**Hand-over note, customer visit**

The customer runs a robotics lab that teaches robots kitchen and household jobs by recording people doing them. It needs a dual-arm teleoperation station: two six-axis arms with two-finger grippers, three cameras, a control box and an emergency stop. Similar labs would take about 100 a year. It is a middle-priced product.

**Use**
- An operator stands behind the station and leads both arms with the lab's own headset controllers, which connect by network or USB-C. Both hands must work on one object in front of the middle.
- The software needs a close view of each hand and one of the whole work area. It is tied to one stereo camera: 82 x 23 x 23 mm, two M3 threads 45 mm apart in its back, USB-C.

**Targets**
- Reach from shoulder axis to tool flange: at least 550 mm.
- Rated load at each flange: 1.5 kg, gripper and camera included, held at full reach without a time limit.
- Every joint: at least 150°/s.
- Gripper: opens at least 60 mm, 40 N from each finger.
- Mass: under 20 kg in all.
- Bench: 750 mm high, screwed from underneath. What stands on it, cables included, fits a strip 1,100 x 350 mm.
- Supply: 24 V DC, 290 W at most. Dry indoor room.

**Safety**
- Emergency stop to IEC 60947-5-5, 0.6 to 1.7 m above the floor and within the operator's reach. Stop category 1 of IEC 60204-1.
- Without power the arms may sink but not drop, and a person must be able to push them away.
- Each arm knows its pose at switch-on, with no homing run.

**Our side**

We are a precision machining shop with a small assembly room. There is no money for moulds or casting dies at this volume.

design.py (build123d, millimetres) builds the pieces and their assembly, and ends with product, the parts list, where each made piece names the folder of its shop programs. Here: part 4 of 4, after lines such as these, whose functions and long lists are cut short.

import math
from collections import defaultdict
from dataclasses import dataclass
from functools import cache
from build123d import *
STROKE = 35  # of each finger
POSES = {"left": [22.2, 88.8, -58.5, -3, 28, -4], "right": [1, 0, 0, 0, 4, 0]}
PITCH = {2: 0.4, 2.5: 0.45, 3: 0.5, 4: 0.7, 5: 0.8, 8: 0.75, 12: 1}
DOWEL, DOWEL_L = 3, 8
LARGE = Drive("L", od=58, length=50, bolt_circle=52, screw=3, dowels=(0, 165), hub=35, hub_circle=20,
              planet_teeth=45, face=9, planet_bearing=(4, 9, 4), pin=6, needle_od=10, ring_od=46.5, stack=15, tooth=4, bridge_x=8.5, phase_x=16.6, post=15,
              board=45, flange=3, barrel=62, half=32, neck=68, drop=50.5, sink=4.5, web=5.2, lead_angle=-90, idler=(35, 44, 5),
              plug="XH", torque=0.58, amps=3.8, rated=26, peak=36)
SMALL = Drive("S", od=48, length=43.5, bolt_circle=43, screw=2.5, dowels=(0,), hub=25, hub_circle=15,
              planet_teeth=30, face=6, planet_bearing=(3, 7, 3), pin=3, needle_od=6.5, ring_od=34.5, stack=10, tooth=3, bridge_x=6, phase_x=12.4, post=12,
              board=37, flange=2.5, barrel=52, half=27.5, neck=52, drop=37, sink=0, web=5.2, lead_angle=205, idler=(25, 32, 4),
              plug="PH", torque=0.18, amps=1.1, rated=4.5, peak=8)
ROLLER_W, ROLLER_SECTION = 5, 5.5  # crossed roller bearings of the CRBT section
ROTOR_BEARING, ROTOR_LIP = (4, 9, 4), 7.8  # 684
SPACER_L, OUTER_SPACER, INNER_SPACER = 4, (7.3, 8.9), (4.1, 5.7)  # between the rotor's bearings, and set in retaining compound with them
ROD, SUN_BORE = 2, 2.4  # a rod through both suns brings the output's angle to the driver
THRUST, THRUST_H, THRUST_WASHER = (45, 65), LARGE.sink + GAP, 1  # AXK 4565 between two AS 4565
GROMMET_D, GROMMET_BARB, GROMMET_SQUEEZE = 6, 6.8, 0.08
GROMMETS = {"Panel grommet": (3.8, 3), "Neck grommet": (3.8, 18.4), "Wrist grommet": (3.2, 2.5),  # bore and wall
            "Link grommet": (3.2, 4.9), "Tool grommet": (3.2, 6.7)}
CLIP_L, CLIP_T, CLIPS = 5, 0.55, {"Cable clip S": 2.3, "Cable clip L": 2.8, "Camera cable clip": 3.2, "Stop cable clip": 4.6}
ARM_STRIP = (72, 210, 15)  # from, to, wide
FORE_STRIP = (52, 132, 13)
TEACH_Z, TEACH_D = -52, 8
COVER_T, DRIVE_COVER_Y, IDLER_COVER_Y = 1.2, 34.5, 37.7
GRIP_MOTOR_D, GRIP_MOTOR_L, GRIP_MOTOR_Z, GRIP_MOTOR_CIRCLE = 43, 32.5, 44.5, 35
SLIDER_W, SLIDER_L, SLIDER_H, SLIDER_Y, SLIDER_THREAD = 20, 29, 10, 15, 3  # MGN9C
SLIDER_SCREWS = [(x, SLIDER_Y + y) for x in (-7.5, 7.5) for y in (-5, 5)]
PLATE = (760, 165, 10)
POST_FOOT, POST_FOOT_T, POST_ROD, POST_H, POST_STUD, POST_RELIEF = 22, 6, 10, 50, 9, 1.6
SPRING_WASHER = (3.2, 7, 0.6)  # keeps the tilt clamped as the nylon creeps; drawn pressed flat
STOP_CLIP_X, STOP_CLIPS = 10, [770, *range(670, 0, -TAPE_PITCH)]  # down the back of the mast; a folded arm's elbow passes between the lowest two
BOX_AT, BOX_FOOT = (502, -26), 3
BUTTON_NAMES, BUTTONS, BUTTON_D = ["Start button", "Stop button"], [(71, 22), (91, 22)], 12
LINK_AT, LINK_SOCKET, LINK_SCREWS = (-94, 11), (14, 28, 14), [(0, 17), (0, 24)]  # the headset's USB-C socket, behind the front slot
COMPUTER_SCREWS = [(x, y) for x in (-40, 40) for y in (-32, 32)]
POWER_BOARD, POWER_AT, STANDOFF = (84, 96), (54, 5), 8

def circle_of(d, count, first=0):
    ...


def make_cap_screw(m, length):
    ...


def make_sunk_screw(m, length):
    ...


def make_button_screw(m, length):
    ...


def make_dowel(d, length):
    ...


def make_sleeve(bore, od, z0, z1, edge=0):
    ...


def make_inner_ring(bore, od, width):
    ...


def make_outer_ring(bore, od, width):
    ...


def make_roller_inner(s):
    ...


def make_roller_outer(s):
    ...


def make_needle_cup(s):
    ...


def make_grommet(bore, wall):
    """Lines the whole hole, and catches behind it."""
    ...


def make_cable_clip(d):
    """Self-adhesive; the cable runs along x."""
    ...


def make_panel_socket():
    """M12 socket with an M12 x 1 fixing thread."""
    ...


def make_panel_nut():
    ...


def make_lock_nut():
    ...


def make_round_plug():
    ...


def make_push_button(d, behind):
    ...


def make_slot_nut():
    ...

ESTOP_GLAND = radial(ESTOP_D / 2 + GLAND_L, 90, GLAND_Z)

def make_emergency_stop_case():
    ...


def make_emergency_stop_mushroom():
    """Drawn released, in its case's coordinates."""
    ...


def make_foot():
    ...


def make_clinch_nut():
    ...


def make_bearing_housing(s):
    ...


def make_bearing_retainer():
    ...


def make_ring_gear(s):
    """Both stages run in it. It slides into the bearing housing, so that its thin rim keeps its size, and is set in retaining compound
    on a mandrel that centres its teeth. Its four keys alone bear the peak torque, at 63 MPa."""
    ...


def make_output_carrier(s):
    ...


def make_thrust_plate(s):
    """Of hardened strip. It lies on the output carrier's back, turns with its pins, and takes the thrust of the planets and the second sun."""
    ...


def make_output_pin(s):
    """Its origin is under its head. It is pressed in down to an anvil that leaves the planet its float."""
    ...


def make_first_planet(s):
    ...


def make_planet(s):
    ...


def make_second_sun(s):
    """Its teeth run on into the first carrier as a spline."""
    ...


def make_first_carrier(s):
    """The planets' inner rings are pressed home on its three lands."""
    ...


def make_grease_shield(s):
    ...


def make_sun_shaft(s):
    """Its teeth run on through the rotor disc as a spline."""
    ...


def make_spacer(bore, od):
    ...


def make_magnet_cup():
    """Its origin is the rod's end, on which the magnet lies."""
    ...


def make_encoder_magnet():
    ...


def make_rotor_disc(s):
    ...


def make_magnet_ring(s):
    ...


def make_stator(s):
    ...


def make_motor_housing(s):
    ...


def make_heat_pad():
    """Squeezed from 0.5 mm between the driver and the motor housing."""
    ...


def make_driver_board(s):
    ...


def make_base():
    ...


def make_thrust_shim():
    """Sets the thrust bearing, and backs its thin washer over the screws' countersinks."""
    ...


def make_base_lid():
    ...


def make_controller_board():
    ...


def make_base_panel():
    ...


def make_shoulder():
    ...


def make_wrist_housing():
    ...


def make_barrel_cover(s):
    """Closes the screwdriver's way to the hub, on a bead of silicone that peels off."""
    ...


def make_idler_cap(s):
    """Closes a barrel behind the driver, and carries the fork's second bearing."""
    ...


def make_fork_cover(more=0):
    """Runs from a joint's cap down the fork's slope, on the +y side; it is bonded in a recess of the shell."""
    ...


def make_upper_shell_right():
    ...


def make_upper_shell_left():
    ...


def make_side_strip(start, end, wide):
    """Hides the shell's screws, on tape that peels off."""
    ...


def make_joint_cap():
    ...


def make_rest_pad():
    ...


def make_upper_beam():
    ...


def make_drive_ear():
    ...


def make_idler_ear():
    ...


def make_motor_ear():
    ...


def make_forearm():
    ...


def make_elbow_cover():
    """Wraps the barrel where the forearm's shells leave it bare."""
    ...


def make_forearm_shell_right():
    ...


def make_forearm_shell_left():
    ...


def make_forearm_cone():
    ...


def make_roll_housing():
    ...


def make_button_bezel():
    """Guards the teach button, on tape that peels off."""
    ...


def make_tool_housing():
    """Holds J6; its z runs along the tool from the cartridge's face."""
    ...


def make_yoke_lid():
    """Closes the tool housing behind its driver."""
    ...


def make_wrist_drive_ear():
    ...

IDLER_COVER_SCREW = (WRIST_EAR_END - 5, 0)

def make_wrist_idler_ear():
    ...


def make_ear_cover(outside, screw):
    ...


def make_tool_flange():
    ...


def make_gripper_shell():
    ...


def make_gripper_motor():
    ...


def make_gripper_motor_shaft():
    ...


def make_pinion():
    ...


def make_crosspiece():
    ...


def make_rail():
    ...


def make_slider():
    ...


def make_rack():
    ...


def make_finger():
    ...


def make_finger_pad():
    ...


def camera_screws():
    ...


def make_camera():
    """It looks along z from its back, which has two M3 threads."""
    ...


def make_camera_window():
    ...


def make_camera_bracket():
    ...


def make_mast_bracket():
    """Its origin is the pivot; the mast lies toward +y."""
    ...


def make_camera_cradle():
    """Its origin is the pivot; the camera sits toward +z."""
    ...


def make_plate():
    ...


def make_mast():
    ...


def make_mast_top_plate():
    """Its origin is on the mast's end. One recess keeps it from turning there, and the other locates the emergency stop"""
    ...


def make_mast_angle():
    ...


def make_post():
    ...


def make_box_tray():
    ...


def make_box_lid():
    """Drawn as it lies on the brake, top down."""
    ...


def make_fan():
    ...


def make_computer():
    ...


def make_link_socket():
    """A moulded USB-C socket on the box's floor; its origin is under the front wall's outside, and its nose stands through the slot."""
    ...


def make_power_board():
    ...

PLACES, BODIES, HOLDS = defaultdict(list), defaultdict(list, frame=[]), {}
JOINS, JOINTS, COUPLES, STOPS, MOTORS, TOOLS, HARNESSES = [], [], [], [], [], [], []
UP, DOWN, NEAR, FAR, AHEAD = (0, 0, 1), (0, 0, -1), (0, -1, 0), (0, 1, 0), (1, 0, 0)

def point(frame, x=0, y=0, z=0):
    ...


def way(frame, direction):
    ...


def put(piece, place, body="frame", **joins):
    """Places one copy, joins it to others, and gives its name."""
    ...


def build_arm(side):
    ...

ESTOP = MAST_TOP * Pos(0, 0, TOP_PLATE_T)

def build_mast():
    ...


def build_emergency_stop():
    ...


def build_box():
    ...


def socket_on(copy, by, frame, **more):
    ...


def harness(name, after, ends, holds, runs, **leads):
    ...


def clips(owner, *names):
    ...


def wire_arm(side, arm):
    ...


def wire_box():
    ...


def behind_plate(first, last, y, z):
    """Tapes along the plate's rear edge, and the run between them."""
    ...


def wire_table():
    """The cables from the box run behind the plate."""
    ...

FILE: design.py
def wire_emergency_stop():
    """Its lead runs down the back of the mast, and along the plate's rear edge with the other cables."""
    d, plug = CLIPS["Stop cable clip"], PLACES["Stop plug"][0]
    down = clips("stop", *(f"clip {k + 1}" for k in range(len(STOP_CLIPS))))
    clipped = [word for name, above, z in zip(down, [STOP_CLIPS[0], *STOP_CLIPS], STOP_CLIPS) for word in (above - z + 0.5, name)][1:]
    tapes, taped = behind_plate(90, 330, d / 2 + 0.6, PLATE[2] + d / 2)
    ends = {"a": socket_on("Emergency stop case-1", "lead", ESTOP * ESTOP_GLAND.location),
            "b": {"on": "Stop socket-1", "drawn": "Stop plug-1", "by": "M12 2", "at": point(plug, z=32), "out": way(plug, UP)}}
    harness("stop cable", None, ends, down | tapes, [["a", 145, [3, 128, 865], *clipped, 116, [30, 86, 26], *taped, 315, [400, 95, 26], [470, 160, 4], [565, 150, 4], "b"]],
            cables=[{"kind": "black 2x0.34 cable", "d": d, "from": "a", "to": "b",
                     "cores": [["LOOP", "1", "1", "brown", 0.06], ["RUN", "2", "2", "blue", 0.06]]}])


def wire_station():
    for arm, side in enumerate(POSES):
        wire_arm(side, arm)
    wire_box()
    wire_table()
    wire_emergency_stop()


# ================================================================ pieces
BLACK, SILVER, GUNMETAL = "#17181a anodised", "#74777a anodised", "#3a3c3f anodised"
ALUMINIUM, GEAR_STEEL, NYLON = "aluminium 6061-T6", "case-hardening steel 16MnCr5", "PA12"


def thread(d, spots, z0, z1, male=False):
    return [{"male": male, "d": d, "pitch": PITCH[d], "from": [x, y, z0], "to": [x, y, z1]} for x, y in spots]


def unit(name, finish, grams, **more):
    return {"bought": name, "finish": finish, "grams": grams, **more}


def made_pieces():
    kinds = [
        (ALUMINIUM, BLACK, ["Base", "Base lid", "Base panel", "Shoulder", "Wrist housing", "Idler cap L", "Idler cap S", "Tool housing",
                            "Wrist drive ear", "Wrist idler ear", "Tool flange", "Gripper shell", "Crosspiece", "Finger", "Post", "Yoke lid"]),
        (ALUMINIUM, GUNMETAL, ["Forearm", "Roll housing", "Upper beam", "Drive ear", "Idler ear", "Motor ear"]),
        (ALUMINIUM, SILVER, ["Forearm cone", "Mast angle"]),
        (ALUMINIUM, "#687074 anodised", ["Plate"]),
        ("aluminium 6063-T6", "aluminium", ["Mast"]),
        ("aluminium 5052-H32", "#17181a paint", ["Box tray", "Box lid"]),
        (NYLON, "#66696d paint", ["Upper shell right", "Upper shell left", "Forearm shell right", "Forearm shell left", "Elbow cover"]),
        (NYLON, "#17181a plastic", ["Joint cap", "Barrel cover L", "Barrel cover S", "Wrist drive cover", "Wrist idler cover", "Camera bracket",
                                    "Button bezel", "Fork cover"]),
        (NYLON, "white plastic", ["Mast bracket", "Camera cradle"]),
        ("ABS", "#17181a plastic", ["Upper arm strip", "Forearm strip"]),
        ("rubber NBR", "black rubber", ["Finger pad", "Rest pad"]),
        (ALUMINIUM, "aluminium", ["Bearing retainer", "Magnet cup"]),
        ("stainless steel 303", "steel", ["Outer spacer", "Inner spacer"]),
        ("spring steel", "steel", ["Thrust shim"]),
        ("steel C45", "blackened steel", ["Pinion", "Rack"]),
        ("FR4", "green plastic", ["Controller board", "Power board"]),
    ]
    for tag in (LARGE.tag, SMALL.tag):
        kinds += [(material, finish, [f"{name} {tag}" for name in names]) for material, finish, names in (
            (ALUMINIUM, "aluminium", ["Bearing housing", "Motor housing", "Rotor disc"]),
            ("aluminium 7075-T6", "aluminium", ["Output carrier"]),
            ("alloy steel 42CrMo4", "steel", ["Ring gear", "First carrier"]),
            (GEAR_STEEL, "steel", ["First planet", "Planet", "Second sun", "Sun shaft", "Output pin"]),
            ("spring steel", "steel", ["Thrust plate"]),
            ("stainless spring steel 301", "steel", ["Grease shield"]),
            ("FR4", "green plastic", ["Driver board"]))]
    kinds.append((ALUMINIUM, BLACK, ["Mast top plate"]))
    pieces = {name: {"folder": name.lower().replace(" ", "_"), "material": material, "finish": finish}
              for material, finish, names in kinds for name in names}
    pieces["Post"]["threads"] = thread(5, [(0, 0)], -POST_RELIEF, -POST_STUD, True)
    return pieces


def bought_pieces():
    gear_motor = "brushless gear motor with CAN driver, 24 V, 7.9 to 1, 0.6 N m, 43 x 32.5"
    rail, camera = "linear guide MGN9, class H, 128 long, with two MGN9C carriages whose datum flanks lie opposite", "stereo depth camera, USB-C, 5 V 0.7 A"
    thrust = "needle thrust bearing AXK 4565 with two washers AS 4565"
    emergency = ("enclosed emergency stop switch to IEC 60947-5-5: 22 mm actuator with a red 40 mm mushroom on a yellow case, latching, turn to release, "
                 "two direct-opening contacts in series, 24 V 2 A DC-13, with gland and lead")
    socket = thread(12, [(0, 0)], 0, -6.5, True) + thread(12, [(0, 0)], 3, 12, True)
    pieces = {
        "Rotor bearing outer": {"bought": "BEARING 684"},
        "Rotor bearing inner": {"bought": "BEARING 684"},
        "Encoder magnet": unit("disc magnet 5 x 2.5, N35, magnetised across", "nickel", 0.4),
        "Dowel": {"bought": f"ISO2338 {DOWEL}x{DOWEL_L}"},
        "Thrust bearing": unit(thrust, "steel", 31),
        "Thrust washer": unit(thrust, "steel", 13),
        "Gripper motor": unit(gear_motor, BLACK, 175, threads=thread(3, circle_of(GRIP_MOTOR_CIRCLE, 4, 45), 0, -6)),
        "Gripper motor shaft": unit(gear_motor, "steel", 15),
        "Rail": unit(rail, "steel", 49),
        "Slider": unit(rail, "steel", 16, threads=thread(3, SLIDER_SCREWS, SLIDER_H, SLIDER_H - SLIDER_THREAD)),
        "Camera": unit(camera, "aluminium", 68, threads=thread(3, camera_screws(), 0, 5)),
        "Camera window": unit(camera, "#2a2d33 plastic", 4),
        "Heat pad": unit("self-adhesive thermal gap pad 8 x 10 x 0.5, 6 W/mK", "grey rubber", 0.1, material="silicone"),
        "Panel socket": unit("M12 T-coded panel socket, 4 pins, 63 V 12 A", "nickel", 14, threads=socket),
        "Stop socket": unit("M12 A-coded panel socket, 2 pins, 60 V 4 A", "nickel", 14, threads=socket),
        "Stop plug": unit("M12 A-coded cable plug, 2 pins, 60 V 4 A", "nickel", 20, threads=thread(12, [(0, 0)], 0, 8)),
        "Emergency stop case": unit(emergency, "#f2c500 plastic", 120),
        "Emergency stop mushroom": unit(emergency, "#c8140f plastic", 15),
        "Link socket": unit("USB-C panel socket with a USB 3 lead", "black plastic", 10, threads=thread(3, LINK_SCREWS, 0, 6)),
        "Round plug": unit("M12 T-coded cable plug, 4 pins, 63 V 12 A", "nickel", 24, threads=thread(12, [(0, 0)], 0, 8)),
        "Panel nut": unit("panel nut M12 x 1", "nickel", 2, threads=thread(12, [(0, 0)], 0, 3)),
        "Teach button": unit("lit push button 8 mm, 24 V 0.1 A", "black plastic", 2, threads=thread(TEACH_D, [(0, 0)], 0, -5, True)),
        "Start button": unit("momentary push button 12 mm, closes, 36 V 2 A", "steel", 9, threads=thread(BUTTON_D, [(0, 0)], 0, -10, True)),
        "Stop button": unit("latching push button 12 mm, opens, 36 V 2 A", "steel", 9, threads=thread(BUTTON_D, [(0, 0)], 0, -10, True)),
        "Fan": unit("fan 40 x 10, 24 V 1.2 W", "black plastic", 14),
        "Lock nut": {"bought": "ISO10511 M3"},
        "Computer": unit("embedded computer 24 V 40 W with four USB 3 ports, Gigabit Ethernet, HDMI, two CAN ports and two inputs", "aluminium", 480,
                         threads=thread(3, COMPUTER_SCREWS, 0, 6)),
        "Slot nut": unit("slot nut 8, M5", "zinc steel", 9, threads=thread(5, [(0, 0)], 2, -4)),
        "Spring washer": unit("conical spring washer DIN 6796 for M3", "blackened steel", 0.1),
        "Insert": {"bought": "INSERT M3x6"},
        "Clinch nut": {"bought": "CLINCH M3"},
        "Standoff": {"bought": f"STANDOFF M3x{STANDOFF}"},
        "Foot": {"bought": f"FOOT 10x{BOX_FOOT}"},
    }
    for s, stator, magnets, roller, ball, needles in ((LARGE, 147, 59, 11, 7.5, 2.5), (SMALL, 60, 33, 8, 3.5, 1)):
        motor = f"frameless outer-rotor brushless motor {s.stator:.0f} x {s.stack}, 24 V, {s.torque} N m, with linear Hall sensors and thermistor"
        crossed = f"crossed roller bearing {s.hub} x {s.hub + 2 * ROLLER_SECTION:g} x {ROLLER_W}"
        thin = "thin-section ball bearing {} x {} x {}".format(*s.idler)
        pieces |= {f"Stator {s.tag}": unit(motor, "copper", stator), f"Magnet ring {s.tag}": unit(motor, "steel", magnets),
                   f"Needle bearing {s.tag}": unit(f"drawn cup needle bearing HK0{s.pin}0{s.face}", "steel", needles)}
        pieces[f"Encoder rod {s.tag}"] = unit(f"ground shaft {ROD}h6 x {s.rod}, stainless steel 316", "steel", 1.1)
        d, length = s.first_pin
        pieces[f"Planet pin {s.tag}"] = unit(f"hardened ground dowel pin {d}h5 x {length}", "steel", round(0.006 * d ** 2 * length, 1))
        for ring in ("inner", "outer"):
            pieces |= {f"Roller bearing {ring} {s.tag}": unit(crossed, "steel", roller), f"Idler {ring} {s.tag}": unit(thin, "steel", ball),
                       f"Planet bearing {ring} {s.tag}": {"bought": f"BEARING 68{s.planet_bearing[0]}"}}
    pieces |= {name: unit(f"rubber grommet {GROMMET_D} x {bore} for a wall of {wall}", "black rubber", 0.2, material="rubber") for name, (bore, wall) in GROMMETS.items()}
    pieces |= {name: unit(f"self-adhesive nylon cable clip {d:g}", "black plastic", 0.1) for name, d in CLIPS.items()}
    for name in PLACES:
        kind, _, size = name.rpartition(" ")
        if standard := {"Screw": "ISO4762", "Sunk screw": "ISO10642", "Button screw": "ISO7380"}.get(kind):
            pieces[name] = {"bought": f"{standard} {size}"}
    for name in ("Screw M5x14", "Button screw M2.5x6", "Button screw M3x8"):
        pieces[name]["finish"] = "zinc steel"
    return pieces


def copies(piece, shape):
    return [place * shape for place in PLACES[piece]]


if __name__ == "__main__":
    order = [{"put": [put("Plate", Location())]}, *(s for side in POSES for s in build_arm(side)), *build_mast(),
             *build_emergency_stop(), *build_box()]
    wire_station()
    assembly = Compound(children=[
        *copies("Plate", make_plate()),  # Plate
        *copies("Motor housing L", make_motor_housing(LARGE)),  # Motor housing L
        *copies("Bearing housing L", make_bearing_housing(LARGE)),  # Bearing housing L
        *copies("Ring gear L", make_ring_gear(LARGE)),  # Ring gear L
        *copies("Sun shaft L", make_sun_shaft(LARGE)),  # Sun shaft L
        *copies("Rotor disc L", make_rotor_disc(LARGE)),  # Rotor disc L
        *copies("Magnet ring L", make_magnet_ring(LARGE)),  # Magnet ring L
        *copies("Stator L", make_stator(LARGE)),  # Stator L
        *copies("Rotor bearing outer", make_outer_ring(*ROTOR_BEARING)),  # Rotor bearing outer
        *copies("Rotor bearing inner", make_inner_ring(*ROTOR_BEARING)),  # Rotor bearing inner
        *copies("First carrier L", make_first_carrier(LARGE)),  # First carrier L
        *copies("Output carrier L", make_output_carrier(LARGE)),  # Output carrier L
        *copies("Second sun L", make_second_sun(LARGE)),  # Second sun L
        *copies("Roller bearing outer L", make_roller_outer(LARGE)),  # Roller bearing outer L
        *copies("Roller bearing inner L", make_roller_inner(LARGE)),  # Roller bearing inner L
        *copies("Planet L", make_planet(LARGE)),  # Planet L
        *copies("Needle bearing L", make_needle_cup(LARGE)),  # Needle bearing L
        *copies("First planet L", make_first_planet(LARGE)),  # First planet L
        *copies("Planet pin L", make_dowel(*LARGE.first_pin)),  # Planet pin L
        *copies("Planet bearing outer L", make_outer_ring(*LARGE.planet_bearing)),  # Planet bearing outer L
        *copies("Planet bearing inner L", make_inner_ring(*LARGE.planet_bearing)),  # Planet bearing inner L
        *copies("Heat pad", make_heat_pad()),  # Heat pad
        *copies("Output pin L", make_output_pin(LARGE)),  # Output pin L
        *copies("Thrust plate L", make_thrust_plate(LARGE)),  # Thrust plate L
        *copies("Encoder rod L", make_dowel(ROD, LARGE.rod)),  # Encoder rod L
        *copies("Encoder magnet", make_encoder_magnet()),  # Encoder magnet
        *copies("Magnet cup", make_magnet_cup()),  # Magnet cup
        *copies("Outer spacer", make_spacer(*OUTER_SPACER)),  # Outer spacer
        *copies("Inner spacer", make_spacer(*INNER_SPACER)),  # Inner spacer
        *copies("Dowel", make_dowel(DOWEL, DOWEL_L)),  # Dowel
        *copies("Bearing retainer", make_bearing_retainer()),  # Bearing retainer
        *copies("Grease shield L", make_grease_shield(LARGE)),  # Grease shield L
        *copies("Driver board L", make_driver_board(LARGE)),  # Driver board L
        *copies("Motor housing S", make_motor_housing(SMALL)),  # Motor housing S
        *copies("Bearing housing S", make_bearing_housing(SMALL)),  # Bearing housing S
        *copies("Ring gear S", make_ring_gear(SMALL)),  # Ring gear S
        *copies("Sun shaft S", make_sun_shaft(SMALL)),  # Sun shaft S
        *copies("Rotor disc S", make_rotor_disc(SMALL)),  # Rotor disc S
        *copies("Magnet ring S", make_magnet_ring(SMALL)),  # Magnet ring S
        *copies("Stator S", make_stator(SMALL)),  # Stator S
        *copies("First carrier S", make_first_carrier(SMALL)),  # First carrier S
        *copies("Output carrier S", make_output_carrier(SMALL)),  # Output carrier S
        *copies("Second sun S", make_second_sun(SMALL)),  # Second sun S
        *copies("Roller bearing outer S", make_roller_outer(SMALL)),  # Roller bearing outer S
        *copies("Roller bearing inner S", make_roller_inner(SMALL)),  # Roller bearing inner S
        *copies("Planet S", make_planet(SMALL)),  # Planet S
        *copies("Needle bearing S", make_needle_cup(SMALL)),  # Needle bearing S
        *copies("First planet S", make_first_planet(SMALL)),  # First planet S
        *copies("Planet pin S", make_dowel(*SMALL.first_pin)),  # Planet pin S
        *copies("Planet bearing outer S", make_outer_ring(*SMALL.planet_bearing)),  # Planet bearing outer S
        *copies("Planet bearing inner S", make_inner_ring(*SMALL.planet_bearing)),  # Planet bearing inner S
        *copies("Output pin S", make_output_pin(SMALL)),  # Output pin S
        *copies("Thrust plate S", make_thrust_plate(SMALL)),  # Thrust plate S
        *copies("Encoder rod S", make_dowel(ROD, SMALL.rod)),  # Encoder rod S
        *copies("Grease shield S", make_grease_shield(SMALL)),  # Grease shield S
        *copies("Driver board S", make_driver_board(SMALL)),  # Driver board S
        *copies("Base lid", make_base_lid()),  # Base lid
        *copies("Controller board", make_controller_board()),  # Controller board
        *copies("Base", make_base()),  # Base
        *copies("Base panel", make_base_panel()),  # Base panel
        *copies("Panel socket", make_panel_socket()),  # Panel socket
        *copies("Panel grommet", make_grommet(*GROMMETS["Panel grommet"])),  # Panel grommet
        *copies("Round plug", make_round_plug()),  # Round plug
        *copies("Thrust shim", make_thrust_shim()),  # Thrust shim
        *copies("Thrust bearing", make_sleeve(*THRUST, 0, THRUST_H - THRUST_WASHER)),  # Thrust bearing
        *copies("Thrust washer", make_sleeve(*THRUST, THRUST_H - THRUST_WASHER, THRUST_H)),  # Thrust washer
        *copies("Shoulder", make_shoulder()),  # Shoulder
        *copies("Barrel cover L", make_barrel_cover(LARGE)),  # Barrel cover L
        *copies("Idler cap L", make_idler_cap(LARGE)),  # Idler cap L
        *copies("Neck grommet", make_grommet(*GROMMETS["Neck grommet"])),  # Neck grommet
        *copies("Drive ear", make_drive_ear()),  # Drive ear
        *copies("Idler ear", make_idler_ear()),  # Idler ear
        *copies("Motor ear", make_motor_ear()),  # Motor ear
        *copies("Roll housing", make_roll_housing()),  # Roll housing
        *copies("Forearm", make_forearm()),  # Forearm
        *copies("Forearm cone", make_forearm_cone()),  # Forearm cone
        *copies("Cable clip L", make_cable_clip(CLIPS["Cable clip L"])),  # Cable clip L
        *copies("Forearm shell right", make_forearm_shell_right()),  # Forearm shell right
        *copies("Forearm strip", make_side_strip(*FORE_STRIP)),  # Forearm strip
        *copies("Forearm shell left", make_forearm_shell_left()),  # Forearm shell left
        *copies("Teach button", make_push_button(TEACH_D, 6)),  # Teach button
        *copies("Button bezel", make_button_bezel()),  # Button bezel
        *copies("Elbow cover", make_elbow_cover()),  # Elbow cover
        *copies("Wrist grommet", make_grommet(*GROMMETS["Wrist grommet"])),  # Wrist grommet
        *copies("Link grommet", make_grommet(*GROMMETS["Link grommet"])),  # Link grommet
        *copies("Idler inner L", make_inner_ring(*LARGE.idler)),  # Idler inner L
        *copies("Idler outer L", make_outer_ring(*LARGE.idler)),  # Idler outer L
        *copies("Upper beam", make_upper_beam()),  # Upper beam
        *copies("Rest pad", make_rest_pad()),  # Rest pad
        *copies("Wrist housing", make_wrist_housing()),  # Wrist housing
        *copies("Barrel cover S", make_barrel_cover(SMALL)),  # Barrel cover S
        *copies("Idler cap S", make_idler_cap(SMALL)),  # Idler cap S
        *copies("Wrist drive ear", make_wrist_drive_ear()),  # Wrist drive ear
        *copies("Wrist idler ear", make_wrist_idler_ear()),  # Wrist idler ear
        *copies("Idler inner S", make_inner_ring(*SMALL.idler)),  # Idler inner S
        *copies("Idler outer S", make_outer_ring(*SMALL.idler)),  # Idler outer S
        *copies("Tool housing", make_tool_housing()),  # Tool housing
        *copies("Tool grommet", make_grommet(*GROMMETS["Tool grommet"])),  # Tool grommet
        *copies("Yoke lid", make_yoke_lid()),  # Yoke lid
        *copies("Cable clip S", make_cable_clip(CLIPS["Cable clip S"])),  # Cable clip S
        *copies("Tool flange", make_tool_flange()),  # Tool flange
        *copies("Upper shell right", make_upper_shell_right()),  # Upper shell right
        *copies("Upper arm strip", make_side_strip(*ARM_STRIP)),  # Upper arm strip
        *copies("Joint cap", make_joint_cap()),  # Joint cap
        *copies("Fork cover", make_fork_cover()),  # Fork cover
        *copies("Upper shell left", make_upper_shell_left()),  # Upper shell left
        *copies("Wrist drive cover", make_ear_cover(DRIVE_COVER_Y, (0, 0))),  # Wrist drive cover

        *copies("Wrist idler cover", make_ear_cover(IDLER_COVER_Y, IDLER_COVER_SCREW)),  # Wrist idler cover
        *copies("Camera cable clip", make_cable_clip(CLIPS["Camera cable clip"])),  # Camera cable clip
        *copies("Gripper shell", make_gripper_shell()),  # Gripper shell
        *copies("Crosspiece", make_crosspiece()),  # Crosspiece
        *copies("Gripper motor", make_gripper_motor()),  # Gripper motor
        *copies("Gripper motor shaft", make_gripper_motor_shaft()),  # Gripper motor shaft
        *copies("Pinion", make_pinion()),  # Pinion
        *copies("Rail", make_rail()),  # Rail
        *copies("Slider", make_slider()),  # Slider
        *copies("Finger", make_finger()),  # Finger
        *copies("Rack", make_rack()),  # Rack
        *copies("Finger pad", make_finger_pad()),  # Finger pad
        *copies("Camera bracket", make_camera_bracket()),  # Camera bracket
        *copies("Camera", make_camera()),  # Camera
        *copies("Camera window", make_camera_window()),  # Camera window
        *copies("Slot nut", make_slot_nut()),  # Slot nut
        *copies("Mast angle", make_mast_angle()),  # Mast angle
        *copies("Camera cradle", make_camera_cradle()),  # Camera cradle
        *copies("Insert", make_sleeve(3, 4, -6, 0)),  # Insert
        *copies("Spring washer", make_sleeve(*SPRING_WASHER[:2], 0, SPRING_WASHER[2])),  # Spring washer
        *copies("Mast", make_mast()),  # Mast
        *copies("Mast top plate", make_mast_top_plate()),  # Mast top plate
        *copies("Emergency stop case", make_emergency_stop_case()),  # Emergency stop case
        *copies("Emergency stop mushroom", make_emergency_stop_mushroom()),  # Emergency stop mushroom
        *copies("Stop cable clip", make_cable_clip(CLIPS["Stop cable clip"])),  # Stop cable clip
        *copies("Mast bracket", make_mast_bracket()),  # Mast bracket
        *copies("Post", make_post()),  # Post
        *copies("Box tray", make_box_tray()),  # Box tray
        *copies("Clinch nut", make_clinch_nut()),  # Clinch nut
        *copies("Standoff", make_sleeve(3, 4.2, 0, STANDOFF)),  # Standoff
        *copies("Power board", make_power_board()),  # Power board
        *copies("Fan", make_fan()),  # Fan
        *copies("Lock nut", make_lock_nut()),  # Lock nut
        *copies("Start button", make_push_button(BUTTON_D, 14)),  # Start button
        *copies("Stop button", make_push_button(BUTTON_D, 14)),  # Stop button
        *copies("Panel nut", make_panel_nut()),  # Panel nut
        *copies("Computer", make_computer()),  # Computer
        *copies("Link socket", make_link_socket()),  # Link socket
        *copies("Stop socket", make_panel_socket()),  # Stop socket
        *copies("Stop plug", make_round_plug()),  # Stop plug
        *copies("Foot", make_foot()),  # Foot
        *copies("Box lid", make_box_lid()),  # Box lid
        *copies("Button screw M2.5x6", make_button_screw(2.5, 6)),  # Button screw M2.5x6
        *copies("Button screw M2.5x8", make_button_screw(2.5, 8)),  # Button screw M2.5x8
        *copies("Button screw M3x6", make_button_screw(3, 6)),  # Button screw M3x6
        *copies("Button screw M3x8", make_button_screw(3, 8)),  # Button screw M3x8
        *copies("Button screw M3x16", make_button_screw(3, 16)),  # Button screw M3x16
        *copies("Screw M2x5", make_cap_screw(2, 5)),  # Screw M2x5
        *copies("Screw M2.5x6", make_cap_screw(2.5, 6)),  # Screw M2.5x6
        *copies("Screw M2.5x8", make_cap_screw(2.5, 8)),  # Screw M2.5x8
        *copies("Screw M2.5x12", make_cap_screw(2.5, 12)),  # Screw M2.5x12
        *copies("Screw M3x8", make_cap_screw(3, 8)),  # Screw M3x8
        *copies("Screw M3x10", make_cap_screw(3, 10)),  # Screw M3x10
        *copies("Screw M4x12", make_cap_screw(4, 12)),  # Screw M4x12
        *copies("Screw M4x16", make_cap_screw(4, 16)),  # Screw M4x16
        *copies("Screw M5x14", make_cap_screw(5, 14)),  # Screw M5x14
        *copies("Screw M5x16", make_cap_screw(5, 16)),  # Screw M5x16
        *copies("Screw M5x20", make_cap_screw(5, 20)),  # Screw M5x20
        *copies("Sunk screw M2x8", make_sunk_screw(2, 8)),  # Sunk screw M2x8
        *copies("Sunk screw M2.5x5", make_sunk_screw(2.5, 5)),  # Sunk screw M2.5x5
        *copies("Sunk screw M2.5x6", make_sunk_screw(2.5, 6)),  # Sunk screw M2.5x6
        *copies("Sunk screw M2.5x8", make_sunk_screw(2.5, 8)),  # Sunk screw M2.5x8
        *copies("Sunk screw M2.5x12", make_sunk_screw(2.5, 12)),  # Sunk screw M2.5x12
        *copies("Sunk screw M2.5x16", make_sunk_screw(2.5, 16)),  # Sunk screw M2.5x16
        *copies("Sunk screw M3x8", make_sunk_screw(3, 8)),  # Sunk screw M3x8
        *copies("Sunk screw M3x16", make_sunk_screw(3, 16)),  # Sunk screw M3x16
        *copies("Sunk screw M8x25", make_sunk_screw(8, 25)),  # Sunk screw M8x25
    ])
    product = {
        "name": "Dual-arm teleoperation station",
        "yearly": 100,
        "pieces": made_pieces() | bought_pieces(),
        "bodies": BODIES,
        "joins": JOINS,
        "joints": JOINTS,
        "couples": COUPLES,
        "stops": STOPS,
        "drives": MOTORS,
        "tools": TOOLS,
        "harnesses": HARNESSES,
        "order": order,
        "show": [
            {"move": {"left J1": -15, "left J2": 22, "left J3": -8, "left J5": 15, "left J6": 50, "left grip": 240,
                      "right J1": -15, "right J2": 85, "right J3": -65, "right J5": 30, "right grip": 240}, "seconds": 2},
            {"move": {"left grip": 40, "right J2": 110, "right J3": -72, "right J5": 45, "right J6": -60}, "seconds": 1},
            {"move": {"left J1": 12, "left J2": -15, "left J3": -20, "left J4": 50, "left J5": -20, "left J6": -40,
                      "right J1": 20, "right J2": 70, "right J4": -50, "right grip": 40}, "seconds": 1.5},
            {"move": {f"{side} {joint}": 0 for side in POSES for joint in ("J1", "J2", "J3", "J4", "J5", "J6", "grip")}, "seconds": 2},
        ],
        "stands": False,
        "mounted": ["Plate-1"],  # four M5 screws from under the bench hold it, 150 N each with both arms at full reach
        "beside": ["Box tray-1"],
        # two arms of 4.2 kg and two grippers of 0.6 kg; plate, mast, cameras and box are estimated at 6.9 kg
        "spec": {"grams": 16500, "volts": 24, "watts": 290,
                 "work": [{"drive": "left grip", "by": "motor", "out": "left finger 1", "travel": STROKE, "newtons": 80, "rated": 600}]},
    }
